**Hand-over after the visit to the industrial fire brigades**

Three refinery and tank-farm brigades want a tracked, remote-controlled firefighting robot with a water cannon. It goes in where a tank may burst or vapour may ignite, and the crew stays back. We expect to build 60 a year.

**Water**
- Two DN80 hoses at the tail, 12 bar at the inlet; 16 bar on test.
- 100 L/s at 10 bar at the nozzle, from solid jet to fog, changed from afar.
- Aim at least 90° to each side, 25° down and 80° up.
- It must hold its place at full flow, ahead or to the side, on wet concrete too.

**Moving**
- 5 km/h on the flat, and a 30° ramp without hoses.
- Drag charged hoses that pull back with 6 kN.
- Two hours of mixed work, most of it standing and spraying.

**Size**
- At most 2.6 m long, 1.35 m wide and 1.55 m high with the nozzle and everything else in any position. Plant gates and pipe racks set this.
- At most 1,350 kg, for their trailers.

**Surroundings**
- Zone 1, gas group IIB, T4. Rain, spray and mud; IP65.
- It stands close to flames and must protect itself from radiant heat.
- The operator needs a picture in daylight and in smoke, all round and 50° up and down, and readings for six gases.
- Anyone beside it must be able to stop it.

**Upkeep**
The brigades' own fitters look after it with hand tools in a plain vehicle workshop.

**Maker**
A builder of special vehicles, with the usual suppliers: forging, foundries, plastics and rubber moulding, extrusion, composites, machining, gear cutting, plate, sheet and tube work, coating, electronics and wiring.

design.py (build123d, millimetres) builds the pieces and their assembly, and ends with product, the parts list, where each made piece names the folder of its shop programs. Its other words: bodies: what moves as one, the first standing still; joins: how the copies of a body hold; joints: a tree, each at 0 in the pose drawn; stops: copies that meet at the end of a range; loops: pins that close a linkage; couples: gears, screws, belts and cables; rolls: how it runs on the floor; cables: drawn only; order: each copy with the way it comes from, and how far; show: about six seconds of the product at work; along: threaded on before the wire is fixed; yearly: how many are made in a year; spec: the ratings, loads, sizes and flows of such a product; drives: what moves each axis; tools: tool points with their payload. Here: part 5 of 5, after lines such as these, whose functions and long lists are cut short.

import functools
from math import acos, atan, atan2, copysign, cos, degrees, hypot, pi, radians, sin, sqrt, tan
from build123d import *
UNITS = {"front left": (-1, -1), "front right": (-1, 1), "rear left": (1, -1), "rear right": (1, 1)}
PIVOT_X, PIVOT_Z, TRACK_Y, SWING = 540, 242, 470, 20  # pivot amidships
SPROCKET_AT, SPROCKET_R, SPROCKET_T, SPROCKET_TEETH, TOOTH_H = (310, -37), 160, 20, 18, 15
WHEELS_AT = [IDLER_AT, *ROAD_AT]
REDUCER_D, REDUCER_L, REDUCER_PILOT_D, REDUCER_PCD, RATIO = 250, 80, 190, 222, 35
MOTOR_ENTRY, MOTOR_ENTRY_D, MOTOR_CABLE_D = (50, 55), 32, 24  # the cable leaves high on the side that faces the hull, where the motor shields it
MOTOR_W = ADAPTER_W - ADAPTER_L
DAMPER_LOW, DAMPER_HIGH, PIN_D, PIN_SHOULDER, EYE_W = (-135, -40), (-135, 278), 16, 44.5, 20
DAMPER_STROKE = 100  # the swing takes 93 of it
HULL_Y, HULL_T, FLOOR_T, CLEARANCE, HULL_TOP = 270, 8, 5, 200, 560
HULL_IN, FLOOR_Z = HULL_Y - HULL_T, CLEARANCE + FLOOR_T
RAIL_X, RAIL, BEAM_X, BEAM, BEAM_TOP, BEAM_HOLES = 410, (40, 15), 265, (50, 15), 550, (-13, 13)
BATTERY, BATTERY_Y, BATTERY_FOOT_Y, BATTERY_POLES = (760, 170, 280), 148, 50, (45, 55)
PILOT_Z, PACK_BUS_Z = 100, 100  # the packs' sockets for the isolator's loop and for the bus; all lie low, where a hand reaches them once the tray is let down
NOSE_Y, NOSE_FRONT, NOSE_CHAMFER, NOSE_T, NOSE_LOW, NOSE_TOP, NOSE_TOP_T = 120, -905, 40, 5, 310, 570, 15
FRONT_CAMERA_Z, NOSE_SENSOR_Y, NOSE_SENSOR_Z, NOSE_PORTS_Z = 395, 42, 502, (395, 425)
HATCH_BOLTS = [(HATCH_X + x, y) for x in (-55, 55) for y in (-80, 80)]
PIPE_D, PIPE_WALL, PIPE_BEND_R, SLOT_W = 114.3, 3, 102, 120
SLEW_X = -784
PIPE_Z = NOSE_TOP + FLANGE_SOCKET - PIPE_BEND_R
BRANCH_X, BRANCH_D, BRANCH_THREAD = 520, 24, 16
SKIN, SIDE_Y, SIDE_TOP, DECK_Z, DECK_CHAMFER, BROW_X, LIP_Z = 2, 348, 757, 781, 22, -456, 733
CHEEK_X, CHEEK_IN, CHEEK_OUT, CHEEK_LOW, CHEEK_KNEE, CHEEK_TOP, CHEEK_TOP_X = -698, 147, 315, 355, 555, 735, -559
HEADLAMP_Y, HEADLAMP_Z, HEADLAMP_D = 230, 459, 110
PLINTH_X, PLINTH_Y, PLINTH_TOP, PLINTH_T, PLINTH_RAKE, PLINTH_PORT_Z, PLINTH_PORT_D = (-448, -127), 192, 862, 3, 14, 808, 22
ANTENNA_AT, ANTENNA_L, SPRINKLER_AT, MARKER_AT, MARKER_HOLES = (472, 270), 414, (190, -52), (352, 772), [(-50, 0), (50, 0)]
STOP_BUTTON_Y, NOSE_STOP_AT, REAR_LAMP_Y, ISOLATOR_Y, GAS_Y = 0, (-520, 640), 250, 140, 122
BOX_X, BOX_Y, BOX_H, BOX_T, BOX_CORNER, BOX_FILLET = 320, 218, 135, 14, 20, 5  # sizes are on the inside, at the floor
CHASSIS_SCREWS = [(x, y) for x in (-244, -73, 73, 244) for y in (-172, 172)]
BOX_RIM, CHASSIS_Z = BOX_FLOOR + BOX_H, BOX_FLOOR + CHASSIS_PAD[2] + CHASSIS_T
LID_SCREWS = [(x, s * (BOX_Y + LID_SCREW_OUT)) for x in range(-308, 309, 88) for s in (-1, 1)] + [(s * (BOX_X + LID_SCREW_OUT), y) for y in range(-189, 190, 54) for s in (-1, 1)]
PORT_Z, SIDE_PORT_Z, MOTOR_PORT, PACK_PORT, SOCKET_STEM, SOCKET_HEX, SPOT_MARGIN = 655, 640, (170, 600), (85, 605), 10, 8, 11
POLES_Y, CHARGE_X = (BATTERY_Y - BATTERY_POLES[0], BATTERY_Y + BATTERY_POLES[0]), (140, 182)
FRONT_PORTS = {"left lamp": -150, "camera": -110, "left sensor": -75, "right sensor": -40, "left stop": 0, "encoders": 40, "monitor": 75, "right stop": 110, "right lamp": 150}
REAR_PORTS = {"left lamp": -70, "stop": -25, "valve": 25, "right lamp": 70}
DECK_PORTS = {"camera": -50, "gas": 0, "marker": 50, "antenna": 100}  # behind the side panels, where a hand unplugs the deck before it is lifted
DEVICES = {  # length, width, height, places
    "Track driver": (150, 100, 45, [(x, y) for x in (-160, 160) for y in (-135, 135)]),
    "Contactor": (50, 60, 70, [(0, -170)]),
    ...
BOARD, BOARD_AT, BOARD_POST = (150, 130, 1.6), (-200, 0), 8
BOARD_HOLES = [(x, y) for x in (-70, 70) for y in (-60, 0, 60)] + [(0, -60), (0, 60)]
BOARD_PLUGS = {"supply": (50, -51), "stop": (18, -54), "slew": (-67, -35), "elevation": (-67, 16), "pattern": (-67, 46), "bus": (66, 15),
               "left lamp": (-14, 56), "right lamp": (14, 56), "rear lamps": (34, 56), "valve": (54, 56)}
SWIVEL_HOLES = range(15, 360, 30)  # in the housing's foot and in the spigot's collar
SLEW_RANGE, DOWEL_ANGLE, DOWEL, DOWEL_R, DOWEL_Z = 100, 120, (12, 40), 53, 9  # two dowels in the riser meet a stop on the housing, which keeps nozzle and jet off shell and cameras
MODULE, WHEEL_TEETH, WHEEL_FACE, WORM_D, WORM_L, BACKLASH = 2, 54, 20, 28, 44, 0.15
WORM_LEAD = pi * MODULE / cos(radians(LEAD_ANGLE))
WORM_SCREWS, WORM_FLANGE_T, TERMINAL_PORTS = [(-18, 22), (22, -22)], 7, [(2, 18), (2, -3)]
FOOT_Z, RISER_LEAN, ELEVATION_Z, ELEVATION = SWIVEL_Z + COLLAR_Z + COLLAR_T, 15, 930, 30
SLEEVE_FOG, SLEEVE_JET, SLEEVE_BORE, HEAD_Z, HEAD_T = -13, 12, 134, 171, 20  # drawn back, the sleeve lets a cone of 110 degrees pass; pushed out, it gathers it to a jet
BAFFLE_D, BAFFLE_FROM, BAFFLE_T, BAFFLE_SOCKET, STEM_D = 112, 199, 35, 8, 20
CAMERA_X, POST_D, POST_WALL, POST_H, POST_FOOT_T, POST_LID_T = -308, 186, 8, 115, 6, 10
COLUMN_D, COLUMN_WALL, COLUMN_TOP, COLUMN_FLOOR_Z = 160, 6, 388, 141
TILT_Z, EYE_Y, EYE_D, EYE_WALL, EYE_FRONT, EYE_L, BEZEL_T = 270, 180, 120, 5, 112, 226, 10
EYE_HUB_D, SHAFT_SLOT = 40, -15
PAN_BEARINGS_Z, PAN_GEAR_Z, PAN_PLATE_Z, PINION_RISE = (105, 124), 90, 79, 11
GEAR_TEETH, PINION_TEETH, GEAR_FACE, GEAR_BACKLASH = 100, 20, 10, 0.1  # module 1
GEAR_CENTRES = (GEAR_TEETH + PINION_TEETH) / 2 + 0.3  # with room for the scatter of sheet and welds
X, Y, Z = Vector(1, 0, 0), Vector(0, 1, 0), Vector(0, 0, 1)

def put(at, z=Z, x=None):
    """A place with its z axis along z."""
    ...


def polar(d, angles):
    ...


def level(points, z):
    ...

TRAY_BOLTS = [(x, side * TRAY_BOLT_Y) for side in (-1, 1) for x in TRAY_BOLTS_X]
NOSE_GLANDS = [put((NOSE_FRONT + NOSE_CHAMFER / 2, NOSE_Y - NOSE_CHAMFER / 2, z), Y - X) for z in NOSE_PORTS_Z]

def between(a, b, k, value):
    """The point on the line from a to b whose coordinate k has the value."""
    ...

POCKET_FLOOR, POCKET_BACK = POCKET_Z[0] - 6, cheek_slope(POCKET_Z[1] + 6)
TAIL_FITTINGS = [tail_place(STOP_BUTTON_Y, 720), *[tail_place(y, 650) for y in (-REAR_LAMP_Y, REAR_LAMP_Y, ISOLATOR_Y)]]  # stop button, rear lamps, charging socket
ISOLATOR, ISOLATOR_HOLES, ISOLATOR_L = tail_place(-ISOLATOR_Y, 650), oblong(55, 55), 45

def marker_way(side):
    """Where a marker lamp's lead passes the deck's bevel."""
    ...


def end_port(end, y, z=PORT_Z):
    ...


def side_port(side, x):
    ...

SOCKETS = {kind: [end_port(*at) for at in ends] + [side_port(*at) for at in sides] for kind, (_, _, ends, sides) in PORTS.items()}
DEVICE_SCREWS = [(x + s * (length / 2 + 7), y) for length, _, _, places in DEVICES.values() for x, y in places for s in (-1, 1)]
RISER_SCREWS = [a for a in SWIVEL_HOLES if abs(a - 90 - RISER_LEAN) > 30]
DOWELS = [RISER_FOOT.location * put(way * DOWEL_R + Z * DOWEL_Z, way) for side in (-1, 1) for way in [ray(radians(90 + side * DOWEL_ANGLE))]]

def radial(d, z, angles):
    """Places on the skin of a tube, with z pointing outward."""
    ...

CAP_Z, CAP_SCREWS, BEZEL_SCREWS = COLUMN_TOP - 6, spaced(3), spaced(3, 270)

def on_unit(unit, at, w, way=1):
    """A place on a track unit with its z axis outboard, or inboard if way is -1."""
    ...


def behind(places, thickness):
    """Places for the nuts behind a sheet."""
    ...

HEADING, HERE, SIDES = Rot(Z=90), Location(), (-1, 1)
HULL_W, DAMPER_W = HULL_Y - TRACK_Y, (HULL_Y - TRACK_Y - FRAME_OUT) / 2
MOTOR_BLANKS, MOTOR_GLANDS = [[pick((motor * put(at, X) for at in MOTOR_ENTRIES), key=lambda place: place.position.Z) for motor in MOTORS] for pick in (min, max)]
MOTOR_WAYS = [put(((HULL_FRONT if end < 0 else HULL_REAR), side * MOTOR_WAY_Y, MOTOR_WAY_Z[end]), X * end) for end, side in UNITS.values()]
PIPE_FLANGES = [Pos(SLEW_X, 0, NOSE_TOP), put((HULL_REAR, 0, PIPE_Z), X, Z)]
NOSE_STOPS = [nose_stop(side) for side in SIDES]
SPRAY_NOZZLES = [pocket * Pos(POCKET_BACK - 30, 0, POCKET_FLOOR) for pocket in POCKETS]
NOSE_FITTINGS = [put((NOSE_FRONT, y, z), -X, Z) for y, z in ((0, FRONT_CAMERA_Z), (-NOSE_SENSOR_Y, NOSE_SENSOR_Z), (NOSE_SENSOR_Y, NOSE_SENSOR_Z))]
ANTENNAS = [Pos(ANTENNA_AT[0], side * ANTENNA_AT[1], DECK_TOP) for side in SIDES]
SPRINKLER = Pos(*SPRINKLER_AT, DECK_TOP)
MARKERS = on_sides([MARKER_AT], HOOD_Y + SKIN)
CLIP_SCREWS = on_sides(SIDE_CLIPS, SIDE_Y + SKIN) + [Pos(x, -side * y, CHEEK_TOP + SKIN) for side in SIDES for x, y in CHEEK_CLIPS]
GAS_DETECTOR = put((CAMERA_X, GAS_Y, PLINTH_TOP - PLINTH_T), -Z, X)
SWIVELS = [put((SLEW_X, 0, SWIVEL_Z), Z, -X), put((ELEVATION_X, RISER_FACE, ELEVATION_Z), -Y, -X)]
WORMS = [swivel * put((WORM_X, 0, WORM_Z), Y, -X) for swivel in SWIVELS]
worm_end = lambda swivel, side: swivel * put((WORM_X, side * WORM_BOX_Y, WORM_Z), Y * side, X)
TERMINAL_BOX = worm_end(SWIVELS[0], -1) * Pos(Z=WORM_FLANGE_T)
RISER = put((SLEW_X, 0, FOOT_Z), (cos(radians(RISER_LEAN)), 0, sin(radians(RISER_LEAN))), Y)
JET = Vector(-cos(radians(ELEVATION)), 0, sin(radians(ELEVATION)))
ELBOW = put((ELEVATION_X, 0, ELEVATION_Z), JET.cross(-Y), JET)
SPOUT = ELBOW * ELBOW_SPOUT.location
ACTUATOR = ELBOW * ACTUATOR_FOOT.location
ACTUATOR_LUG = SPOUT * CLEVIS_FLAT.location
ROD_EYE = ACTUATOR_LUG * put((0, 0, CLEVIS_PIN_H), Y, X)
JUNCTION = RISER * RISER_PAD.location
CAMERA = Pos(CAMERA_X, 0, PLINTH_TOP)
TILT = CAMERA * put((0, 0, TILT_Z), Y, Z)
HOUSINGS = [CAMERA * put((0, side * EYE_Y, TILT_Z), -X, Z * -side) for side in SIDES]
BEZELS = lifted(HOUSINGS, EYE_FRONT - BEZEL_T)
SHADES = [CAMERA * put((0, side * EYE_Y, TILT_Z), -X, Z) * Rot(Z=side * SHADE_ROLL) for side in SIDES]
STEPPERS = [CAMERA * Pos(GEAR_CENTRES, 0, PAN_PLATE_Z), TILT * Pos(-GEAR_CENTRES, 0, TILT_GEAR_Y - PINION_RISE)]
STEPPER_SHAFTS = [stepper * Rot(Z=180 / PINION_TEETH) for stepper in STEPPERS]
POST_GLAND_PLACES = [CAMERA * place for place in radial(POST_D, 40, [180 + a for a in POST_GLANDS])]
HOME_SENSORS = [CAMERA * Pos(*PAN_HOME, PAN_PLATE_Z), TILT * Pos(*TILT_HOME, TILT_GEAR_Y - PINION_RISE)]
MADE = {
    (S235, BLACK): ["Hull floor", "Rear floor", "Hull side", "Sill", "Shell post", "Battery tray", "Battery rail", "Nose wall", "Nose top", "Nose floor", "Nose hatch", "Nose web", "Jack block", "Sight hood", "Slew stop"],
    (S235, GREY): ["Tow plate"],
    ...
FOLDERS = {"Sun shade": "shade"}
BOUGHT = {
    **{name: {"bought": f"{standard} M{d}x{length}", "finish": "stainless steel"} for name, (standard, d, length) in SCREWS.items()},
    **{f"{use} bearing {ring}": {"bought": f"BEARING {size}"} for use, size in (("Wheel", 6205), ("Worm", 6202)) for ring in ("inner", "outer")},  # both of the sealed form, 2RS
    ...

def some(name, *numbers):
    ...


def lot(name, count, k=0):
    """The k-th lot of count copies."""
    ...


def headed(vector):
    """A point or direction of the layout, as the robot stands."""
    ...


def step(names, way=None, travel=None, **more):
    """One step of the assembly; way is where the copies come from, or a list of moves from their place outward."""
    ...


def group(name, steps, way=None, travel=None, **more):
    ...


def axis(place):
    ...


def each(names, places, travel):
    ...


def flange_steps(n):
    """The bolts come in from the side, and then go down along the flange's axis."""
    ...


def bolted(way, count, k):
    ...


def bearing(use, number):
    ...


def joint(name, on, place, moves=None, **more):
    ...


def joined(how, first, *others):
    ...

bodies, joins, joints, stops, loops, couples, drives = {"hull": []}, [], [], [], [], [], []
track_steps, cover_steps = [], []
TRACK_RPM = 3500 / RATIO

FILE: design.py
for k, (name, unit) in enumerate(UNITS.items()):
    one = lambda piece: f"{piece}-{k + 1}"
    out, frame, across = Y * unit[1], f"{name} unit", lambda at, w=0: put(on_unit(unit, at, w).position, -Y)
    wheels = dict(zip((f"{name} idler", f"{name} inner road wheel", f"{name} outer road wheel"), (one("Idler"), *lot("Road wheel", 2, k))))
    low_pin, (inner_jack, outer_jack), (inner_bush, outer_bush) = f"Damper pin-{k + 5}", lot("Jack block", 2, k), lot("Pivot bush", 2, k)
    counts = {"Pivot bush": 2, "Reducer screw, thread lock": 6, "Adapter screw": 8, "Motor screw": 4, "Wheel axle": 3, "Wheel bearing inner": 6, "Axle spacer": 6, "Axle bolt, thread lock": 4,
              "Slide block": 2, "Idler bolt": 2, "Jack block": 2, "Jack screw": 2, "Jack nut": 2, "Cover standoff": 6, "Cover buffer": 2, "Cover screw": 6,
              "Bow skid": 2, "Long skid": 8, "Short skid": 2, "Axle seal": 6, "Motor gland": 1, "Blanking plug": 1}
    own = {piece: lot(piece, count, k) for piece, count in counts.items()}
    skids = [[own["Bow skid"][n], own["Short skid"][n], *lot("Long skid", 4, 2 * k + n)] for n in range(2)]
    washers, bolts = lot("Damper washer", 2, k), lot("Damper bolt, thread lock", 2, k)
    # The belt runs round with the sprocket, whose teeth push its cores; it is listed with the frame
    bodies[frame] = [*map(one, ("Inner plate", "Outer plate", "Track belt", "Pivot sleeve", "Grease nipple", "Reducer housing", "Motor adapter", "Track motor", "Track cover", "Cover rim")), *sum(own.values(), []), low_pin, washers[1], bolts[1]]
    bodies[f"{name} drive"] = [one("Reducer hub"), one("Sprocket"), *lot("Sprocket bolt, thread lock", 6, k)]
    bodies[f"{name} rotor"] = [one("Track rotor"), one("Reducer sun")]
    bodies[f"{name} damper"], bodies[f"{name} damper rod"] = [one("Damper body")], [one("Damper rod")]
    joints += [
        joint(f"{name} swing", "hull", across((0, 0)), frame, range=[-SWING, SWING], holds_by="load"),  # the ground swings it, and the spring in its damper centres it
        joint(f"{name} drive", frame, across(SPROCKET_AT)),
        joint(f"{name} rotor", frame, across(SPROCKET_AT, MOTOR_W)),
        joint(f"{name} damper", "hull", across(DAMPER_HIGH, DAMPER_W), range=[-10, 10]),
        joint(f"{name} damper rod", f"{name} damper", put(across(DAMPER_LOW, DAMPER_W).position), type="slide", range=[-DAMPER_STROKE / 2, DAMPER_STROKE / 2]),
    ]
    loops.append({"between": [frame, f"{name} damper rod"], "at": headed(across(DAMPER_LOW, DAMPER_W).position), "axis": headed(Y)})
    stops += [{"joint": f"{name} swing", "at": at, "between": [one("Inner plate"), one("Stop pin")]} for at in (-SWING, SWING)]
    couples.append({"follows": f"{name} rotor", "drive": f"{name} drive", "ratio": RATIO, "between": [one("Reducer sun"), one("Reducer hub")], "unit": True})
    drives.append({"joint": f"{name} drive", "by": [one("Track motor"), one("Track rotor")], "rated": 300, "peak": 500, "speed": 6 * TRACK_RPM, "brake": True})  # the reducer passes 93 %
    joins += joined("weld", one("Inner plate"), inner_jack, low_pin, one("Pivot sleeve"), *skids[0]) + joined("weld", one("Outer plate"), outer_jack, *skids[1]) + joined("weld", one("Track cover"), one("Cover rim"))
    joins += joined("press", one("Pivot sleeve"), inner_bush, outer_bush)
    wheel_steps = []
    for n, ((body, wheel), at) in enumerate(zip(wheels.items(), WHEELS_AT)):
        axle, numbers = own["Wheel axle"][n], (6 * k + 2 * n + 1, 6 * k + 2 * n + 2)
        bodies[body] = [wheel, *some("Wheel bearing outer", *numbers), *some("Wheel seal", *numbers)]
        joints.append(joint(body, frame, across(at)))
        couples.append({"follows": body, "drive": f"{name} drive", "between": [wheel, one("Sprocket")], "belt": one("Track belt")})
        joins += joined("press", *bodies[body])
        wheel_steps += group(body, [step(wheel), step(bearing("Wheel", numbers[0]), -out, 30), step(axle, out, 170), step(bearing("Wheel", numbers[1]), out, 35),
                                    step(f"Axle seal-{numbers[0]}", -out, 12), step(f"Axle seal-{numbers[1]}", out, 12),
                                    step(f"Wheel seal-{numbers[0]}", -out, 20), step(f"Wheel seal-{numbers[1]}", out, 20), step(f"Axle spacer-{numbers[0]}", -out, 20), step(f"Axle spacer-{numbers[1]}", out, 20)], out, 180)
    track_steps += [step([one("Damper body"), one("Damper rod")], out, 40), step(washers[0], out, 20), step(bolts[0], out, 30)]
    track_steps += group(frame, [
        step(one("Inner plate")), step(skids[0], out, 30), step([inner_jack, low_pin], -out, 30), step(one("Pivot sleeve"), out, 30), step(one("Grease nipple"), X * -unit[0], 10), step(inner_bush, -out, 50), step(outer_bush, out, 50),
        step([one("Reducer housing"), one("Reducer hub"), one("Reducer sun")], -out, 120), step(own["Reducer screw, thread lock"], out, 60),
        step(one("Motor adapter"), -out, 40), step(own["Adapter screw"], -out, 85), step([one("Track motor"), one("Track rotor")], -out, 100), step(own["Motor screw"], -out, 120),
        step(own["Motor gland"] + own["Blanking plug"], X * -unit[0], 15),
        step(one("Sprocket"), out, 40), step(lot("Sprocket bolt, thread lock", 6, k), out, 50), *wheel_steps,
        step(own["Slide block"][0], -out, 20), step([own["Idler bolt"][0], *own["Axle bolt, thread lock"][::2]], -out, 55),
        step(one("Track belt"), in_place="wound"),  # the endless belt is levered over sprocket and wheels with the idler drawn back
        *group(f"{name} outer plate", [step(one("Outer plate")), step(skids[1], out, 30), step(outer_jack, out, 20), step(own["Cover standoff"] + own["Cover buffer"], out, 20)], out, 40),
        step(own["Slide block"][1], out, 20), step([own["Idler bolt"][1], *own["Axle bolt, thread lock"][1::2]], out, 55),
        step(own["Jack nut"], X * unit[0], 15), step(own["Jack screw"], X * unit[0], 85),
    ], out, 450)
    track_steps += [step(one("Pivot cap"), out, 50), step(one("Pivot bolt, thread lock"), out, 50), step(washers[1], -out, 10), step(bolts[1], -out, 20)]
    cover_steps += [*group(f"{name} cover", [step(one("Track cover")), step(one("Cover rim"), -out, 20)], out, 50), step(own["Cover screw"], out, 20)]

# Hull and waterway: MAG fillet welds on the steel, TIG on the stainless pipe
hull_steps = [step("Hull floor-1"), step(lot("Sill", 2), Z, 20), step("Rear floor-1", X, 40)]
for n in range(2):
    stubs, webs = lot("Stub axle", 2, n), [] if n else [step("Nose web-1", -Y, 120), step("Nose web-2", Y, 120)]
    hull_steps += group(f"axle {n + 1}", [step(f"Cross tube-{n + 1}"), *webs, step(stubs[0], -Y, 50), step(stubs[1], Y, 50)], Z, 400)
    joins += joined("weld", f"Cross tube-{n + 1}", *stubs)
for n, side in enumerate(SIDES):
    plate, pins = f"Hull side-{n + 1}", [*some("Damper pin", n + 1, n + 3), *lot("Shell post", 4, n)]
    hull_steps += group(f"hull side {n + 1}", [step(plate), step(pins, Y * side, 20)], Y * side, 330)
    joins += joined("weld", plate, "Hull floor-1", "Rear floor-1", f"Sill-{n + 1}", *some("Stub axle", n + 1, n + 3), *pins)
    for k in (n + 1, n + 3):
        hull_steps += group(f"stop {k}", [step(f"Stop arm-{k}"), step(f"Stop pin-{k}", Y * side, 30)], Y * side, 230)
        joins += joined("weld", f"Stop arm-{k}", f"Stub axle-{k}", f"Stop pin-{k}")
hull_steps += group("nose", [step("Nose wall-1"), step("Nose floor-1", -Z, 20), step("Nose top-1", Z, 20), step("Tow plate-1", -Z, 20)], -X, 50) + [step("Tow plate-2", X, 20), step("Hull grommet-1", X, 8), *each(lot("Motor grommet", 4), MOTOR_WAYS, 8)]
hull_steps += group("pipe", [step("Main pipe-1"), step("Pipe bend-1", -X, 20), step("Pipe flange-1", Z, 20), step("Pipe flange-2", X, 20), step("Branch boss-1", Z, 20)], Z, 200)
hull_steps += [step(lot("Flange screw", 3), Z, 40), step(lot("Inlet screw", 3), X, 40), step("Inlet nut-1", [-X * 20, Z * 200]), step("Inlet nut-2", [-X * 20, Y * 95, Z * 300]), step("Inlet nut-3", [-X * 20, Z * 200]), step("Cooling valve-1", Z, 20), step("Flange gasket-2", X, 20), step("Inlet breeching-1", X, 30), *flange_steps(1)]
hull_steps += [step(["Front camera-1", *lot("Obstacle sensor", 2)], -X, 25), *each(lot("Small gland", 2), NOSE_GLANDS, 15)]
hull_steps += [step(f"Nose lock nut-{n + 1}", [X * 15, Z * (NOSE_LOW + 40 - place.position.Z), X * 130, -Z * 120]) for n, place in enumerate(NOSE_FITTINGS)]
hull_steps += [step("Nose hatch-1", -Z, 20), step(lot("Hatch bolt, thread lock", len(HATCH_BOLTS)), -Z, 20)]
joins += joined("weld", "Rear floor-1", "Tow plate-2") + joined("weld", "Hull floor-1", "Nose wall-1", "Nose top-1", "Nose floor-1") + joined("weld", "Nose wall-1", "Nose top-1", "Nose floor-1") + joined("weld", "Nose floor-1", "Tow plate-1")
joins += joined("weld", "Main pipe-1", "Pipe bend-1", "Pipe flange-2", "Branch boss-1") + joined("weld", "Pipe bend-1", "Pipe flange-1")
joins += joined("snap", "Hull floor-1", "Hull grommet-1", *lot("Motor grommet", 2)) + joined("snap", "Rear floor-1", *lot("Motor grommet", 2, 1))
joins += joined("weld", "Hull floor-1", *lot("Nose web", 2)) + joined("weld", "Cross tube-1", *lot("Nose web", 2))


# Control box
def port_steps(half, *walls, out=15, then=()):
    return [step([f"{kind} {half}-{n + 1}" for kind, places in SOCKETS.items() for n, place in enumerate(places) if axis(place).dot(wall) > 0.5], [wall * out, *then]) for wall in walls]


devices = [copy for name, (*_, places) in DEVICES.items() for copy in lot(name, len(places))]
power_steps = group("box", [
    step("Control box-1"), step(lot("Cross beam", 2), -Z, 20), step(lot("Box screw", 4), -Z, 40),
    *group("chassis", [step("Chassis plate-1"), step(devices, Z, 20), step(lot("Device screw", len(DEVICE_SCREWS)), Z, 20), step(lot("Board standoff", len(BOARD_HOLES)), Z, 10),
                       step("Output board-1", Z, 20), step(lot("Board screw", len(BOARD_HOLES)), Z, 10)], Z, 160),
    step(lot("Chassis screw", len(CHASSIS_SCREWS)), Z, 150), *port_steps("socket", -X, X, -Y, Y, out=45),
    step("Lid seal-1", Z, 20), step("Box lid-1", Z, 20), step(lot("Lid screw", len(LID_SCREWS)), Z, 40), step(lot("Stay washer", 2), Z, 10), step(lot("Stay bolt", 2), Z, 60),
], Z, 50) + [step(lot("Beam screw", 4), -Y, 35), step(lot("Beam screw", 4, 1), Y, 35)]
pack_steps = group("packs", [step("Battery tray-1"), step(lot("Battery rail", 2), Z, 20), step(lot("Battery", 2), Z, 20), step(lot("Battery screw, thread lock", 8), Z, 30)], -Z, 360)
pack_steps += [step(lot("Tray bolt, thread lock", len(TRAY_BOLTS)), -Z, 20)]  # they go in last and come out first, on a lift table, with the robot over a pit or on stands
joins += joined("weld", "Battery tray-1", *lot("Battery rail", 2))

# Shell and deck: TIG seams, ground flush
shell_steps = group("shell", [
    step("Glacis-1"),
    *[s for n, (hand, side) in enumerate((("Left", -1), ("Right", 1))) for s in group(f"{hand.lower()} cheek", [step(f"{hand} cheek-1"), step(f"Spray pocket-{n + 1}", X, 60)], Y * side, 30)],
    step("Left side-1", -Y, 60), step("Right side-1", Y, 60), step("Tail-1", X, 200), step(lot("Panel post", 2), -Y, 20), step(lot("Panel post", 2, 1), Y, 20),
    step(lot("Ledge", 4), Y, 10), step(lot("Ledge", 4, 1), -Y, 10), *each(lot("Clip screw", len(CLIP_SCREWS)), CLIP_SCREWS, 15),
    *[step(f"Clip nut-{n + 1}", [axis(place) * -12, (Z * HULL_TOP - place.position) / 2]) for n, place in enumerate(CLIP_SCREWS)],
    step(lot("Headlamp", 1) + lot("Headlamp lens", 1), -X, 30), step(lot("Headlamp", 1, 1) + lot("Headlamp lens", 1, 1), -X, 30), step(lot("Large lock nut", 2), X, 20),
    step(["Emergency stop button-1", *lot("Rear lamp", 2), "Isolator-1", "Charging socket-1"], axis(TAIL_FITTINGS[0]), 50), step(some("Large lock nut", 3, 4, 5, 6), -axis(TAIL_FITTINGS[0]), 45), *bolted(axis(ISOLATOR), 4, 1),
    *each(some("Emergency stop button", 2, 3), NOSE_STOPS, 50), *each(some("Large lock nut", 8, 9), behind(NOSE_STOPS, SKIN), 45),
    step(lot("Spray nozzle", 2), Z, 20), step(lot("Small lock nut", 2), -Z, 20),
    step("Panel rest-1", -Y, 20), *bolted(-Y, 2, 0), step("Panel rest-2", Y, 20), *bolted(Y, 2, 1),
], Z, 450) + [step(lot(piece, 4, n), Y * side, 25) for n, side in enumerate(SIDES) for piece in ("Shell washer", "Shell screw, thread lock")]
panel_steps = []
for n, (hand, side) in enumerate((("Left", -1), ("Right", 1))):
    wall, cheek, panel = f"{hand} side-1", f"{hand} cheek-1", f"{hand} panel-1"
    joins += joined("weld", wall, cheek, "Tail-1", *lot("Panel post", 2, n), *lot("Ledge", 4, n)) + joined("weld", cheek, "Glacis-1", f"Spray pocket-{n + 1}")
    joins += joined("weld", panel, f"Drip rail-{n + 1}") + joined("snap", panel, f"Flush pull-{n + 1}")
    panel_steps += [*group(f"{hand.lower()} panel", [step(panel), step(f"Drip rail-{n + 1}", Y * side, 10), step(f"Flush pull-{n + 1}", Y * side, 30)], Y * side, 70),
                    step(lot("Shell washer", 2, n + 4), Y * side, 10), step(lot("Panel screw, thread lock", 2, n), Y * side, 25)]
joins += joined("weld", "Deck-1", "Brow-1", "Plinth-1", "Hood-1", *lot("Hood end", 2)) + joined("weld", "Hood-1", *lot("Hood end", 2)) + joined("press", "Deck-1", *lot("Clinch nut", 12)) + joined("snap", "Plinth-1", "Grommet-1")
joins += joined("weld", "Deck-1", *lot("Deck beam", 2)) + joined("weld", "Plinth-1", *lot("Plinth rib", 2)) + joined("press", "Hood-1", *lot("Clinch nut", 4, 3))

# Camera head. The spindle is pressed into the upper pan bearing while a sleeve, standing up through the post, backs that bearing's inner ring.
# The lower bearing follows under a flat ring that bears on both its rings, with the post's lid and the spindle's flange on a stepped anvil, so that no force passes through the balls.
camera_steps = [
    step("Post tube-1"), step("Post lid-1", Z, 20), step(bearing("Pan", 2), Z, 20),
    *group("column", [step("Column-1"), step("Pan spindle-1", -Z, 50), step("Trunnion-1", -Y, 30), step("Trunnion-2", Y, 30)], Z, 50), step(bearing("Pan", 1), -Z, 130),
    *group("pan gear", [step("Pan gear-1"), step("Home magnet-1", -Z, 10)], -Z, 120), step(lot("Pan gear screw", 4), -Z, 120), step(lot("Pan standoff", 3), -Z, 120),
    *group("pan drive", [step("Pan plate-1"), step(["Stepper-1", "Stepper shaft-1"], -Z, 30), step(lot("Stepper screw", 4), Z, 15), step("Pinion-1", Z, 25), step("Pinion set screw-1", Plane(STEPPER_SHAFTS[0]).x_dir, 10),
                         step(["Slip ring-1", "Slip ring rotor-1"], Z, 45), step(some("Stepper screw", 9, 10), Z, 15), step("Home sensor-1", -Z, 10)], -Z, 120),
    step(lot("Head screw, thread lock", 3), -Z, 100),
    *group("tilt drive", [step("Tilt bracket-1"), step("Home sensor-2", -Y, 10), step(["Stepper-2", "Stepper shaft-2"], -Y, 30), step(lot("Stepper screw", 4, 1), Y, 15), step("Pinion-2", Y, 25), step("Pinion set screw-2", Plane(STEPPER_SHAFTS[1]).x_dir, 10)], Z, 260),
    step(some("Head screw, thread lock", 4, 5), Z, 250), step(bearing("Tilt", 1), -Y, 25), step(bearing("Tilt", 2), Y, 25), step("Tilt seal-1", -Y, 15), step("Tilt seal-2", Y, 15),
    *group("tilt gear", [step("Tilt gear-1"), step("Home magnet-2", -Y, 10)], Z, 180), step("Tilt shaft-1", Y, 260), step("Hub set screw-2", Z, 120),
    step("Shaft seal-1", -Y, 10), step("Shaft seal-2", Y, 10),
    *group("column cap", [step("Column cap-1"), step("Cap seal-1", -Z, 15)], Z, 30), *each(some("Bezel screw", 7, 8, 9), radial(COLUMN_D, 0, CAP_SCREWS), 20),
]
for n, side in enumerate(SIDES):
    one = lambda piece: f"{piece}-{n + 1}"
    crown, window = Plane(SHADES[n]).x_dir, ("Camera window-1", "Thermal window-1")[n]
    camera_steps += group(f"camera {n + 1}", [
        step(one("Camera housing")), step(one("Housing back"), X, 10), step(one("Housing hub"), Y * -side, 20), step(lot("Shade post", 2, n), crown, 10),
        *group(f"bezel {n + 1}", [step(one("Bezel")), step(one("Bezel seal"), X, 15), step(window, X, 35), *[step("Window guard-1", -X, 10)] * n,
                                  step(("Zoom camera-1", "Thermal camera-1")[n], X, 30), step(lot("Module screw", 2, n), X, 20)], -X, 100),
        *each(lot("Bezel screw", 3, n), [BEZELS[n] * place for place in radial(EYE_D, 0, BEZEL_SCREWS)], 20)], Y * side, 40)
    camera_steps += [step(f"Hub set screw-{2 * n + 1}", Z, 20), step(one("Sun shade"), crown, 80), step(lot("Shade screw, thread lock", 2, n), crown, 15)]
    joins += joined("weld", one("Camera housing"), one("Housing back"), one("Housing hub"), *lot("Shade post", 2, n)) + joined("glue", one("Bezel"), window)
    joins += joined("weld", "Column-1", one("Trunnion")) + joined("press", one("Trunnion"), one("Tilt bearing outer"), one("Tilt seal")) + joined("glue", ("Pan gear-1", "Tilt gear-1")[n], one("Home magnet"))
camera_steps += each(lot("Small gland", 2, 1), POST_GLAND_PLACES, 15)
joins += joined("weld", "Post tube-1", "Post lid-1") + joined("weld", "Column-1", "Pan spindle-1") + joined("glue", "Bezel-2", "Window guard-1")
joins += joined("press", "Post lid-1", *lot("Pan bearing outer", 2)) + joined("press", "Pan spindle-1", *lot("Pan bearing inner", 2))
deck_steps = group("deck", [
    step("Deck-1"), step("Brow-1", -X, 20), step(lot("Clinch nut", 6), Y, 10), step(lot("Clinch nut", 6, 1), -Y, 10), step(lot("Deck beam", 2), -Z, 60),
    *group("plinth", [step("Plinth-1"), step(lot("Plinth rib", 2), -Z, 80)], Z, 20),
    *group("hood", [step("Hood-1"), step(some("Clinch nut", 13, 14), Y, 10), step(some("Clinch nut", 15, 16), -Y, 10)], Z, 40), step("Hood end-1", -X, 20), step("Hood end-2", X, 20),
    step("Grommet-1", -X, 15), step([*lot("Antenna", 2), "Sprinkler-1"], Z, 25), step([*lot("Small lock nut", 2, 1), "Large lock nut-7"], -Z, 70),
    *[s for n in range(2) for s in (step(f"Marker lamp-{n + 1}", axis(MARKERS[n]), 15), step(lot("Marker screw", 2, n), axis(MARKERS[n]), 15))],
    step("Gas detector-1", -Z, 100), step(lot("Detector screw", 2), -Z, 100),
    step("Post foot-1", Z, 20), step("Breather-1", -Z, 100), *group("camera head", camera_steps, Z, 30), step(lot("Camera screw", 4), -Z, 100),  # the post is bedded on its foot in sealant, which is not drawn
], Z, 100) + [step(lot("Deck screw, thread lock", 6), -Y, 15), step(lot("Deck screw, thread lock", 6, 1), Y, 15)]

# Monitor
def swivel_steps(n, housing, motor, stop=()):
    """Builds a swivel on the casting that it turns; all slides on to the spigot by hand."""
    one, frame = lambda piece: f"{piece}-{n + 1}", Plane(SWIVELS[n])
    down, along = -frame.z_dir, frame.y_dir
    return [
        *group(one("spigot"), [step(one("Spigot")), step(f"Water seal-{2 * n + 2}", -down, 15), step(one("Swivel wiper"), -down, 25)], down, 20), step(lot("Collar screw, thread lock", len(SWIVEL_HOLES), n), down, 30),
        step(bearing("Neck", n + 1), down, 90), step(one("Wheel key"), frame.x_dir, 10), step(one("Worm wheel"), down, 80),
        *group(one("swivel housing"), [step(housing), step(one("Worm nipple"), frame.x_dir, 10), *stop], down, 90), step(bearing("Swivel", n + 1), down, 50),
        step(one("Circlip"), down, 35), step(f"Water seal-{2 * n + 1}", down, 25), step(one("Swivel seal"), down, 10),
        step(one("Worm"), along, 125, lead=WORM_LEAD, at=headed(WORMS[n].position)), step(bearing("Worm", 2 * n + 1), -along, 25), step(bearing("Worm", 2 * n + 2), along, 45),
        step(one("Worm cap"), -along, 15), step([f"{motor} motor-1", f"{motor} motor shaft-1"], along, 35),
    ]


def liner_steps(n):
    """The liner is set in jointing compound, which keeps water from between steel and aluminium and is not drawn."""
    return group(f"liner {n + 1}", [step(f"Seal liner-{n + 1}"), step(f"Liner seal-{n + 1}", -axis(SWIVELS[n]), 10)], axis(SWIVELS[n]), 30)


UP = axis(ELBOW)
monitor_steps = [step("Flange gasket-1", Z, 20), *group("monitor", [
    step("Riser-1"), *liner_steps(1), *each(lot("Stop dowel", 2), [RISER * place for place in DOWELS], 20),
    *swivel_steps(0, "Slew housing-1", "Slew", [step("Slew stop-1", Z, 10), step(lot("Stop screw, thread lock", 2), Z, 40)]), step("Worm bolt-1", [-Y * 18, Z * 60]), step("Worm bolt-2", [-Y * 18, -Z * 60]),
    step("Terminal box-1", Y, 20), step(lot("Terminal screw", 2), Y, 60), *group("base", [step("Monitor base-1"), *liner_steps(0)], -Z, 30), step(lot("Base screw", len(SWIVEL_HOLES)), -Z, 100),
    *group("elbow", [step("Elbow-1"), *swivel_steps(1, "Elevation housing-1", "Elevation"), step(lot("Worm screw", 2), Z, 30), step(lot("Worm screw", 2, 1), -Z, 130)], -Y, 30),
    step(lot("Riser screw", len(RISER_SCREWS)), Y, 130),
    step("Junction box-1", -X, 20), step(lot("Monitor screw", 2), -X, 50),
    *group("stem", [step("Spider-1"), step("Stem-1", JET, 20), step("Stem bolt, thread lock-1", -JET, 30)], JET, 50),
    *group("nozzle body", [step("Nozzle body-1"), step("Water seal-5", -JET, 15), step("Guide band-1", JET, 170), step("Guide band-2", JET, 90), step("Water seal-6", JET, 30)], JET, 220), step(lot("Nozzle screw", 6), JET, 35),
    step("Pattern sleeve-1", JET, 210), step("Circlip-3", JET, 85), *group("nozzle head", [step("Nozzle head-1"), step("Sleeve seal-1", JET, 20)], JET, 85), step("Circlip-4", JET, 60),
    step("Baffle-1", JET, 70), step("Baffle screw, thread lock-1", JET, 60),
    step("Clevis-1", axis(ACTUATOR_LUG), 20), step(lot("Lug screw, thread lock", 2), axis(ACTUATOR_LUG), 40),
    step(["Actuator case-1", "Actuator rod-1"], -axis(ACTUATOR), 30), step(some("Monitor screw", 5, 6), -axis(ACTUATOR), 20), step("Clevis pin-1", -axis(ROD_EYE), 30), step("Clevis clip-1", -JET, 10),
    step(["Pressure gauge-1", "Sight hood-1"], UP, 20), step(some("Monitor screw", 3, 4), UP, 20),  # gauge and cooling valve are set in thread sealant, which is not drawn
], Z, 40), *flange_steps(0)]
joins += joined("press", "Riser-1", *lot("Stop dowel", 2))
for n, (housing, name) in enumerate((("Slew housing-1", "slew"), ("Elevation housing-1", "elevation"))):
    joins += joined("press", housing, *lot("Worm bearing outer", 2, n)) + joined("glue", housing, f"Neck bearing outer-{n + 1}")  # in a retaining compound that lets go for service
    joins += joined("press", f"Spigot-{n + 1}", f"Swivel wiper-{n + 1}") + joined("press", f"Worm-{n + 1}", *lot("Worm bearing inner", 2, n))
    bodies[f"{name} worm"] = [f"Worm-{n + 1}", f"{name.capitalize()} motor shaft-1", *lot("Worm bearing inner", 2, n)]
    couples.append({"follows": f"{name} worm", "drive": name, "ratio": (2 * n - 1) * WHEEL_TEETH, "between": [f"Worm-{n + 1}", f"Worm wheel-{n + 1}"]})
turning = lambda n: [f"Spigot-{n + 1}", f"Wheel key-{n + 1}", f"Worm wheel-{n + 1}", f"Circlip-{n + 1}", f"Swivel wiper-{n + 1}", *lot("Collar screw, thread lock", len(SWIVEL_HOLES), n), *lot("Water seal", 2, n), f"Swivel seal-{n + 1}",
                     f"Swivel bearing inner-{n + 1}", f"Neck bearing inner-{n + 1}"]
bodies["turret"] = ["Riser-1", *turning(0), "Elevation housing-1", "Elevation motor-1", "Worm cap-2", *lot("Worm screw", 4), "Swivel bearing outer-2", "Neck bearing outer-2", *lot("Worm bearing outer", 2, 1),
                    "Worm nipple-2", "Seal liner-2", "Liner seal-2", *lot("Stop dowel", 2), *lot("Riser screw", len(RISER_SCREWS)), "Junction box-1", *lot("Monitor screw", 2)]
bodies["nozzle"] = ["Elbow-1", *turning(1), "Spider-1", "Stem-1", "Stem bolt, thread lock-1", "Nozzle body-1", "Nozzle head-1", "Sleeve seal-1", *lot("Circlip", 2, 1), *lot("Water seal", 2, 2), *lot("Nozzle screw", 6), "Baffle-1", "Baffle screw, thread lock-1",
                    *lot("Guide band", 2), "Actuator case-1", "Pressure gauge-1", "Sight hood-1", *some("Monitor screw", 3, 4, 5, 6)]
bodies["sleeve"] = ["Pattern sleeve-1", "Actuator rod-1", "Clevis-1", "Clevis pin-1", "Clevis clip-1", *lot("Lug screw, thread lock", 2)]
bodies["column"] = ["Column-1", "Slip ring rotor-1", "Pan spindle-1", "Pan gear-1", "Home magnet-1", *lot("Pan gear screw", 4), *lot("Pan bearing inner", 2), "Column cap-1", "Cap seal-1", *some("Bezel screw", 7, 8, 9), *lot("Trunnion", 2),
                    *lot("Tilt bearing outer", 2), *lot("Tilt seal", 2), "Home sensor-2", "Tilt bracket-1", *some("Head screw, thread lock", 4, 5), "Stepper-2", *lot("Stepper screw", 4, 1)]
bodies["cameras"] = ["Tilt shaft-1", "Tilt gear-1", "Home magnet-2", "Camera window-1", "Thermal window-1", "Window guard-1", "Zoom camera-1", "Thermal camera-1", *lot("Hub set screw", 3), *lot("Bezel screw", 6),
                     *[copy for piece in ("Tilt bearing inner", "Shaft seal", "Housing hub", "Camera housing", "Housing back", "Bezel", "Bezel seal", "Sun shade") for copy in lot(piece, 2)],
                     *[copy for piece in ("Module screw", "Shade post", "Shade screw, thread lock") for copy in lot(piece, 4)]]
for n, name in enumerate(("pan", "tilt")):
    bodies[f"{name} pinion"] = [f"{piece}-{n + 1}" for piece in ("Stepper shaft", "Pinion", "Pinion set screw")]
    couples.append({"follows": f"{name} pinion", "drive": name, "ratio": -GEAR_TEETH / PINION_TEETH, "between": [f"Pinion-{n + 1}", f"{name.capitalize()} gear-1"]})
    drives.append({"joint": name, "by": [f"Stepper-{n + 1}", f"Stepper shaft-{n + 1}"], "rated": 10, "peak": 14, "speed": 10})
joints += [
    joint("slew", "hull", SWIVELS[0], "turret", range=[-SLEW_RANGE, SLEW_RANGE]),
    joint("slew worm", "hull", WORMS[0]),
    joint("elevation", "turret", put(SWIVELS[1].position, Y), "nozzle", range=[-30 - ELEVATION, 90 - ELEVATION]),
    joint("elevation worm", "turret", WORMS[1]),
    joint("pattern", "nozzle", SPOUT, "sleeve", type="slide", range=[SLEEVE_FOG, SLEEVE_JET]),
    joint("pan", "hull", CAMERA, "column", range=[-180, 180]),
    joint("pan pinion", "hull", STEPPERS[0]),
    joint("tilt", "column", TILT, "cameras", range=[-60, 60]),
    joint("tilt pinion", "column", STEPPERS[1]),
]
stops += [{"joint": "slew", "at": side * SLEW_RANGE, "between": [dowel, "Slew stop-1"]} for side, dowel in zip(SIDES, some("Stop dowel", 2, 1))]
drives += [  # the worms pass 30 %
    {"joint": "slew", "by": ["Slew motor-1", "Slew motor shaft-1"], "rated": 100, "peak": 180, "speed": 12},
    {"joint": "elevation", "by": ["Elevation motor-1", "Elevation motor shaft-1"], "rated": 100, "peak": 180, "speed": 8},
    {"joint": "pattern", "by": ["Actuator case-1", "Actuator rod-1"], "rated": 600, "peak": 900, "speed": 6},
]


def cable(d, *way, finish="black rubber", bend=3.3):
    """A cable through points, with each corner rounded to bend diameters; a body's name among them holds for the points after it."""
    body, points = "hull", []
    for item in way:
        if isinstance(item, str):
            body = item
        else:
            points.append((body, Vector(item)))
    runs = [b - a for (_, a), (_, b) in zip(points, points[1:])]
    through = [(*points[0], runs[0])]
    for k, (body, corner) in enumerate(points[1:-1]):
        before, after = runs[k], runs[k + 1]
        cut = min(bend * d * tan(radians(before.get_angle(after)) / 2), (corner - through[-1][1]).length, after.length * (1 if k == len(runs) - 2 else 0.5))
        through += [(body, corner - before.normalized() * cut, before), (body, corner + after.normalized() * cut, after)]
    through.append((*points[-1], runs[-1]))
    through = [row for row, following in zip(through, through[1:]) if (row[1] - following[1]).length > 1] + through[-1:]
    return {"d": d, "finish": finish, "through": [[body, headed(at), headed(run.normalized())] for body, at, run in through]}


def spot(place, x=0, y=0, z=0):
    return (place * Pos(x, y, z)).position


def terminal(name, x=0, y=0, n=0):
    """A point on top of a unit in the control box."""
    *_, height, places = DEVICES[name]
    return Vector(places[n][0] + x, places[n][1] + y, CHASSIS_Z + height)


def fuse_way(holder, k=None):
    """The stud behind a holder's k-th fuse, or the stud of the bar that feeds them all."""
    length, width, *_ = DEVICES[holder]
    return terminal(holder, 0, -0.3 * width) if k is None else terminal(holder, 28 * k + 14 - length / 2, 0.3 * width)


def header(name, x=0):
    return Vector(BOARD_AT[0] + BOARD_PLUGS[name][0] + x, BOARD_AT[1] + BOARD_PLUGS[name][1], CHASSIS_Z + BOARD_POST + BOARD[2] + 12)


def over(point, z):
    return Vector(point.X, point.Y, z)


def jumper(d, a, b, height, finish="black rubber", via=()):
    """A lead in the control box, at a height over the chassis plate; via leads it round the stays."""
    return cable(d, a, *[over(Vector(at), CHASSIS_Z + height) for at in (a, *via, b)], b, finish=finish)


def out_of_box(start, end, y, via=()):
    """From a terminal up, and out through the socket at y in the front or rear wall."""
    return [start, over(start, PORT_Z), *level(via, PORT_Z), (end * (BOX_X - 35), y, PORT_Z)]


def out_of_side(start, side, x, lane, via=()):
    """From a terminal, over the drivers and through the socket at x in a side wall, to lane outside it."""
    port = side_port(side, x)
    return [start, over(start, 680), *level(via, 680), over(spot(port, z=-100), 680), spot(port, z=-35), spot(port, z=lane)]


def into_nose(start, port, lane, hole_y, hole_z):
    """From a terminal, down beside the main pipe and through the cable way."""
    y = FRONT_PORTS[port]
    return [*out_of_box(start, -1, y), (-415, y, PORT_Z), (-440, lane, 590), (-445, lane, hole_z), (-610, hole_y, hole_z), (-720, hole_y, hole_z)]


def from_behind(place, stem_length, run=40):
    return [spot(place, z=-stem_length - run), spot(place, z=-stem_length)]


def on_pack(y, z, out=12):
    return Vector(BATTERY[0] / 2 + out, y, FLOOR_Z + RAIL[1] + z)


# Rails
#   48 V, 290 A rated and 500 A peak: two 100 Ah packs, each by its own contactor, a 250 A fuse and 50 mm2 of silicone cable -> 400 A fuse -> 500 A contactor -> the track fuses' common bar, by flexible bars 24 x 5
#     -> a 125 A fuse and 25 mm2 to each driver. At 0.127 N m/A a motor takes 73 A for 300 N m at its sprocket, and 121 A for 500.
#   Pilot loop, intrinsically safe and fed by the packs: isolator -> left pack -> right pack -> isolator. It holds the packs' contactors, so that nothing outside them is live when the isolator or a pilot plug is open.
#   Charging: socket -> 50 A branch fuse -> main fuse, by 10 mm2.
#   24 V, 25 A: converter, on the 20 A branch fuse -> output board (11 A rated, 18 A peak, with its own fuses), and the control fuses: 3 A controller and radios, 2 A safety relay and contactor coil,
#     1 A each for the cores that leave the box: pan motor, slip ring (tilt motor and cameras, 0.7 A), driving camera, and obstacle sensors with gas detector. A short outside blows only its own fuse.
#   Stop: both contacts of all three buttons, in series -> safety relay, which watches them and the contactor's mirror contact. It drops the contactor, the drivers' torque enable and the 24 V of the monitor's bridges and the steppers.
#     The spring brakes fall in; lamps, cameras and cooling go on.
# Loads
#   Track motors, brakes, encoders: their drivers, by one 24 mm hybrid cable each, with three silicone cores of 16 mm2. The drivers and the packs hang on the controller's CAN bus.
#   Slew (8.3 A peak) and elevation (5.5 A peak) motors: a MOSFET bridge of 50 A switches and a shunt each; pattern motor (1 A): a 2 A bridge. All by the monitor's power cable. Their encoders: the CAN bus, by its signal cable.
#   Pan and tilt steppers with their own drivers and home sensors, cameras: 24 V from their fuses, RS-485 and Ethernet from the controller; tilt and cameras through the slip ring.
#   Headlamps, rear and marker lamps, cooling valve: the board's low-side outputs, each behind its own 2 A fuse. Driving camera, obstacle sensors, gas detector: the controller's inputs.
PLUS, HOSE = "red rubber", "#2a2c2e rubber"
OUTLETS = {"pan": (-30, -20), "slip ring": (-30, 20), "driving camera": (-20, -48), "sensors": (-10, -36)}  # the controller's terminals for what lies outside; each takes its 24 V from a fuse of its own
outlet = lambda name, x=0: terminal("Controller", *OUTLETS[name]) + X * x
cables = []
for k, (name, (end, side)) in enumerate(UNITS.items()):
    way, knee, port, driver = MOTOR_WAYS[k].position, spot(MOTOR_GLANDS[k], z=60), SOCKETS["Motor"][k], terminal("Track driver", n=k)
    slack = between(tuple(knee), tuple(way), 0, spot(port, z=160).X)
    cables += [
        cable(MOTOR_CABLE_D, (driver.X + end * DEVICES["Track driver"][0] / 2, port.position.Y, port.position.Z), spot(port, z=160), slack, f"{name} unit", knee, spot(MOTOR_GLANDS[k], z=-12)),
        jumper(11, fuse_way("Track fuses", k), driver + Vector(-end * 40, 25, 0), 96 + 6 * side, PLUS, [(end * 40, 60)] * (side > 0)),
        jumper(11, terminal("Minus busbar", 30 * end + 7 * side), driver + Vector(-end * 20, -25, 0), 82, via=[(end * 45, -55)] * (side < 0)),
        jumper(5, terminal("Controller", 40 * end, 45 * side), driver + Vector(10 * end, -40 * side, 0), 64),
    ]
for side in SIDES:  # the packs' leads hang in a bight, which lets the tray down until their plugs are below the hull
    bight = lambda socket: [(PIVOT_X + 10, socket.Y, 490), (PIVOT_X + 10, socket.Y, 390), socket + X * 65, socket]
    for y, unit, finish in zip(POLES_Y, (terminal("Main fuse", 20, 8 * side), terminal("Minus busbar", 10 * side)), (PLUS, "black rubber")):
        stud, via = on_pack(side * y, BATTERY_POLES[1], 20), [(45, -50)] * (side < 0 and finish != PLUS)
        cables.append(cable(14, *out_of_box(unit, 1, side * y, via), over(stud, PORT_Z) + X * 30, over(stud, 550) + X * 30, *bight(stud), finish=finish))
    start, port, socket = terminal("Controller", 25, 36 * side), end_port(1, side * PACK_PORT[0], PACK_PORT[1]), on_pack(side * BATTERY_Y, PACK_BUS_Z)
    cables.append(cable(6, start, over(start, 645), over(spot(port, z=-75), 645), spot(port, z=-35), spot(port, z=70), over(socket, 560) + X * 30, *bight(socket)))
for n, (start, finish) in enumerate(((terminal("Minus busbar", 42), "black rubber"), (fuse_way("Branch fuses", 1), PLUS))):
    lane = 92 - 16 * n
    cables.append(cable(9, *out_of_side(start, 1, CHARGE_X[n], lane), spot(side_port(1, CHARGE_X[n]), 330, 0, lane), *from_behind(TAIL_FITTINGS[3] * Pos(X=10 * n - 5), 24, 70), finish=finish))
for side in SIDES:
    socket = on_pack(side * POLES_Y[1], PILOT_Z)
    cables.append(cable(6, socket, socket + X * 30, (470, side * 230, 345), (565, side * 230, 345), (565, side * 230, 575), *from_behind(ISOLATOR * Pos(X=8 * side), ISOLATOR_L, 30)))
pilot = [on_pack(side * POLES_Y[0], PILOT_Z) for side in SIDES]
cables += [
    cable(6, pilot[0], pilot[0] + X * 30, pilot[1] + X * 30, pilot[1]),
    jumper(5, terminal("Main fuse", -20), terminal("Contactor", 14, -16), 114, PLUS),
    jumper(5, terminal("Contactor", 0, 16), fuse_way("Track fuses"), 90, PLUS),
    jumper(9, terminal("Main fuse", -20, -10), fuse_way("Branch fuses"), 72, PLUS),
    jumper(5, fuse_way("Branch fuses", 0), terminal("Converter", 30, -20), 118, PLUS),
    jumper(5, terminal("Minus busbar", -42), terminal("Converter", -20, -20), 58),
    jumper(4, terminal("Converter", -35, 10), header("supply", -3), 70, PLUS, [(-150, 60)]),
    jumper(4, terminal("Converter", -35, 25), header("supply", 3), 75, via=[(-144, 60)]),
    jumper(5, terminal("Converter", -35, 38), fuse_way("Control fuses"), 58, PLUS),
    jumper(3, fuse_way("Control fuses", 0), terminal("Controller", -8, 48), 100, PLUS),
    jumper(3, fuse_way("Control fuses", 1), terminal("Safety relay", -8, 15), 110, PLUS),
    *[jumper(3, fuse_way("Control fuses", 2 + k), outlet(name, 8), 108 + 4 * k, PLUS) for k, name in enumerate(OUTLETS)],
    jumper(3, terminal("Converter", 0, 20), terminal("Controller", 0, 48), 70),
    jumper(3, terminal("Converter", 40, 10), terminal("Safety relay", -20, 15), 80),
    jumper(5, terminal("Controller", -42, 35), header("bus"), 60, via=[(-115, 40)]),
    jumper(5, terminal("Safety relay", -20, -15), terminal("Contactor", -18), 108),
    jumper(5, terminal("Safety relay", -20), terminal("Controller", 42, 26), 80),
    jumper(8, terminal("Safety relay", 0, -15), header("stop"), 104, via=[(130, -40)]),
    *[jumper(5, terminal("Controller", 42, 35 * side), terminal("Radio", -15, n=n), 58) for n, side in enumerate(SIDES)],
    *[cable(5, *out_of_box(header(name), -1, FRONT_PORTS["monitor"]), (-BOX_X, FRONT_PORTS["monitor"], PORT_Z)) for name in ("slew", "pattern")],
    cable(6, *out_of_box(terminal("Safety relay", 20), 1, REAR_PORTS["stop"]), (560, REAR_PORTS["stop"], PORT_Z), *from_behind(TAIL_FITTINGS[0], 40, 30)),
    cable(6, *out_of_box(header("valve"), 1, REAR_PORTS["valve"]), (440, REAR_PORTS["valve"], PORT_Z), (460, 0, PIPE_Z + 150), (BRANCH_X - 17, 0, PIPE_Z + 150)),
    cable(6, *into_nose(outlet("driving camera"), "camera", -84, 0, 345), (-800, 0, 345), *from_behind(NOSE_FITTINGS[0], 16, 30)),
    cable(6, *out_of_side(outlet("sensors", 16), 1, DECK_PORTS["gas"], 100), (-70, 332, 724), (CAMERA_X, GAS_Y, 765), spot(GAS_DETECTOR, z=50)),
]
for n, (hand, side) in enumerate((("left", -1), ("right", 1))):
    valve, sensor, lamp = Vector(BRANCH_X, side * 20, PIPE_Z + PIPE_D / 2 + 45), NOSE_FITTINGS[n + 1], f"{hand} lamp"
    cables += [
        cable(6, *out_of_box(header(lamp), -1, FRONT_PORTS[lamp]), (-400, FRONT_PORTS[lamp], PORT_Z), (-480, side * 200, 635), (-600, side * 205, 590), (-668, side * 205, 580), (-668, side * 160, HEADLAMP_Z + 60),
              (-668, side * 180, HEADLAMP_Z), (CHEEK_X + 14, side * (HEADLAMP_Y - 11), HEADLAMP_Z)),
        cable(6, *out_of_box(terminal("Safety relay", 20, 15 * side), -1, FRONT_PORTS[f"{hand} stop"], [(-120, 53 + 13 * side)]), (-400, FRONT_PORTS[f"{hand} stop"], PORT_Z),
              (-440, side * 150, 690), *from_behind(NOSE_STOPS[n], 40, 30)),
        cable(6, *out_of_box(header("rear lamps", 2.5 * side), 1, REAR_PORTS[lamp], [(140, 45)] * (side < 0)), (600, REAR_PORTS[lamp], PORT_Z), *from_behind(TAIL_FITTINGS[n + 1], 16)),
        cable(4, *out_of_side(header("rear lamps", 2.5 * side), side, DECK_PORTS["marker"], 100, [(-145, -50)] * (side < 0)), (120, side * 332, 725), (300, side * 315, 728),
              spot(marker_way(side), z=-50), spot(marker_way(side), z=1), MARKERS[n].position),
        cable(6, *out_of_side(terminal("Radio", 25, n=n), side, DECK_PORTS["antenna"], 88), (170, side * 320, 715), (ANTENNA_AT[0], side * ANTENNA_AT[1], 725), spot(ANTENNAS[n], z=-16)),
        cable(6, *into_nose(outlet("sensors", -8 * n), f"{hand} sensor", -76 + 8 * n, -20, 355 + 14 * n), (-800, -75, 365 + 14 * n), (-850, -75, 440), (-850, side * NOSE_SENSOR_Y, NOSE_SENSOR_Z - 12), spot(sensor, z=-16)),
        cable(10, valve, valve + Y * side * 45, (BRANCH_X, side * 215, 700), (420, side * 300, 680), (-400, side * 300, 680), (-520, side * 300, 548), (POCKET_BACK - 30, side * 300, 548), spot(SPRAY_NOZZLES[n], z=-16), finish=HOSE),
    ]
cables.append(cable(10, (BRANCH_X + 20, 0, PIPE_Z + PIPE_D / 2 + 45), (BRANCH_X + 62, 0, PIPE_Z + PIPE_D / 2 + 45), (BRANCH_X + 62, -50, 728), (SPRINKLER_AT[0], SPRINKLER_AT[1], 728), spot(SPRINKLER, z=-16), finish=HOSE))

# Monitor: power and signal cable to the terminal box, a service loop to the turret, and a loop and a coil to the nozzle's actuator
coil = [spot(ACTUATOR, 44 + 4 * k, y, z - 30) for k, (y, z) in enumerate(polar(56, range(-135, 1620, 90)))]
for n, (start, socket) in enumerate(((header("elevation"), "monitor"), (terminal("Controller", -20, 36), "encoders"))):
    gland, port = NOSE_GLANDS[n], spot(TERMINAL_BOX, *TERMINAL_PORTS[1 - n], 46)
    cables.append(cable(10, *into_nose(start, socket, 92 - 12 * n, 16, 357 + 16 * n), spot(gland, z=-70), spot(gland, z=54), (-925, 140 - 12 * n, 490), (-880, 250 - 8 * n, 590), port + Y * (105 + 10 * n), port, bend=7))
cables += [
    cable(6, spot(TERMINAL_BOX, 28, -10, 18), spot(TERMINAL_BOX, 52, -10, 18), spot(worm_end(SWIVELS[0], 1), 62, 10, 45), spot(worm_end(SWIVELS[0], 1), 38, 10, 45)),
    cable(8, spot(TERMINAL_BOX, -28, 0, 20), *[(SLEW_X + x, y, 712) for x, y in polar(220, (85, 50, 15, -30))], "turret", *[(SLEW_X + x, y, 764) for x, y in polar(220, (-30, 15, 55, 95))], spot(JUNCTION, -124, 0, 23), spot(JUNCTION, -99, 0, 23)),
    cable(6, "turret", spot(JUNCTION, -45, -25, 20), spot(JUNCTION, -45, -45, 20), spot(worm_end(SWIVELS[1], 1), 0, 22, 40)),
    cable(6, "turret", spot(JUNCTION, 77, 0, 20), spot(JUNCTION, 110, 0, 20), spot(JUNCTION, 115, -10, -45), "nozzle", spot(ELBOW, 75, -75, 65), spot(ELBOW, 160, -75, 5), *coil, spot(ACTUATOR, 128, -24, -54), spot(ACTUATOR, 156, -11, -41)),
]

# Camera head: one cable to the pan motor, one through the slip ring to the tilt motor and both cameras
for n, side in enumerate(SIDES):
    gland = POST_GLAND_PLACES[1 - n]
    cables.append(cable(8, *out_of_side(outlet(("pan", "slip ring")[n]), side, DECK_PORTS["camera"], 88), (-130, side * 320, 728), (-400, side * 15, 740),
                        (-400, side * 4.2, PLINTH_PORT_Z), (-505, side * 4.2, PLINTH_PORT_Z), spot(gland, z=62 + 25 * n), spot(gland, z=-30),
                        *((spot(CAMERA, 10, -42, 40), spot(CAMERA, GEAR_CENTRES - 12, -17, 40)), (spot(CAMERA, -6, 9, 55),))[n], bend=4))
    riser = [spot(CAMERA, 0, 2.2 * side, PAN_PLATE_Z + 14), spot(CAMERA, 0, 2.2 * side, 165), spot(CAMERA, 42, 3 * side + SHAFT_SLOT, 190), spot(CAMERA, 42, 3 * side + SHAFT_SLOT, TILT_Z + 50)]
    cables.append(cable(4, "column", *riser, "cameras", spot(TILT, 50, 0, 3 * side + SHAFT_SLOT), spot(TILT, 0, 0, 3 * side + SHAFT_SLOT), spot(TILT, 0, 0, side * 140), spot(HOUSINGS[n], 0, 0, -25), spot(BEZELS[n], z=-80)))
cables.append(cable(4, "column", spot(CAMERA, -3, 0, PAN_PLATE_Z + 14), spot(CAMERA, -3, 0, 160), spot(STEPPERS[1], -21, 0, -45)))
cables += [
    cable(3, spot(HOME_SENSORS[0], z=-18), spot(HOME_SENSORS[0], z=-55), spot(STEPPERS[0], -21, 0, -55)),
    cable(3, "column", spot(HOME_SENSORS[1], z=-18), spot(HOME_SENSORS[1], z=-50), spot(STEPPERS[1], 15, -15, -50)),
]

product = {
    "name": "Four-track firefighting robot with water monitor",
    "yearly": 60,
    "pieces": {
        **{name: {"folder": FOLDERS.get(name, name.lower().replace(" ", "_")), "material": material, "finish": finish} for (material, finish), names in MADE.items() for name in names},
        **BOUGHT,
    },
    "bodies": bodies,
    "joins": joins,
    "joints": joints,
    "stops": stops,
    "loops": loops,
    "couples": couples,
    "drives": drives,
    "cables": cables,
    "rolls": {"along": headed(-X), "wheels": [[f"{name} drive", f"Sprocket-{k + 1}"] for k, name in enumerate(UNITS)]},
    "tools": [{"on": "Baffle-1", "at": headed((SPOUT * Pos(Z=BAFFLE_FROM + BAFFLE_T)).position), "payload_kg": 0}],  # the nozzle's mouth, which carries nothing but the jet's thrust
    "order": hull_steps + track_steps + power_steps + shell_steps + port_steps("plug", -X, X, out=40, then=[Z * 300]) + deck_steps + port_steps("plug", -Y, Y) + monitor_steps + panel_steps + cover_steps + pack_steps,
    "show": [
        {"move": {"roll": 600}, "seconds": 1.5},
        {"move": {"pan": 60, "tilt": 20, "slew": 60, "elevation": 30, "pattern": SLEEVE_JET}, "seconds": 1.5},
        {"move": {"pan": -40, "tilt": -15, "slew": -60, "elevation": -30, "pattern": SLEEVE_FOG}, "seconds": 2},
        {"move": {"pan": 0, "tilt": 0, "slew": 0, "elevation": 0, "pattern": 0}, "seconds": 1},
    ],
    "spec": {
        "grams": 1200000, "size": [1200, None, 1250], "volts": 48, "watts": 2800, "run_hours": 2, "ip": 65, "use": "vehicle, outdoor, wet",
        "flows": [{"of": "water", "bar": 12, "bore": 9, "in": headed(spot(PIPE_FLANGES[1], 0, 80, 240)), "out": headed(spot(SPOUT, 0, 61, BAFFLE_FROM + BAFFLE_T - 4))}],  # 9 is a little less than the width of the ring at the baffle
        "loads": [{"on": "Baffle-1", "newtons": 4500, "way": headed(-JET)}, {"on": "Tow plate-1", "newtons": 6000, "way": headed(-X)}, {"in": "Main pipe-1", "bar": 16}],
    },
}
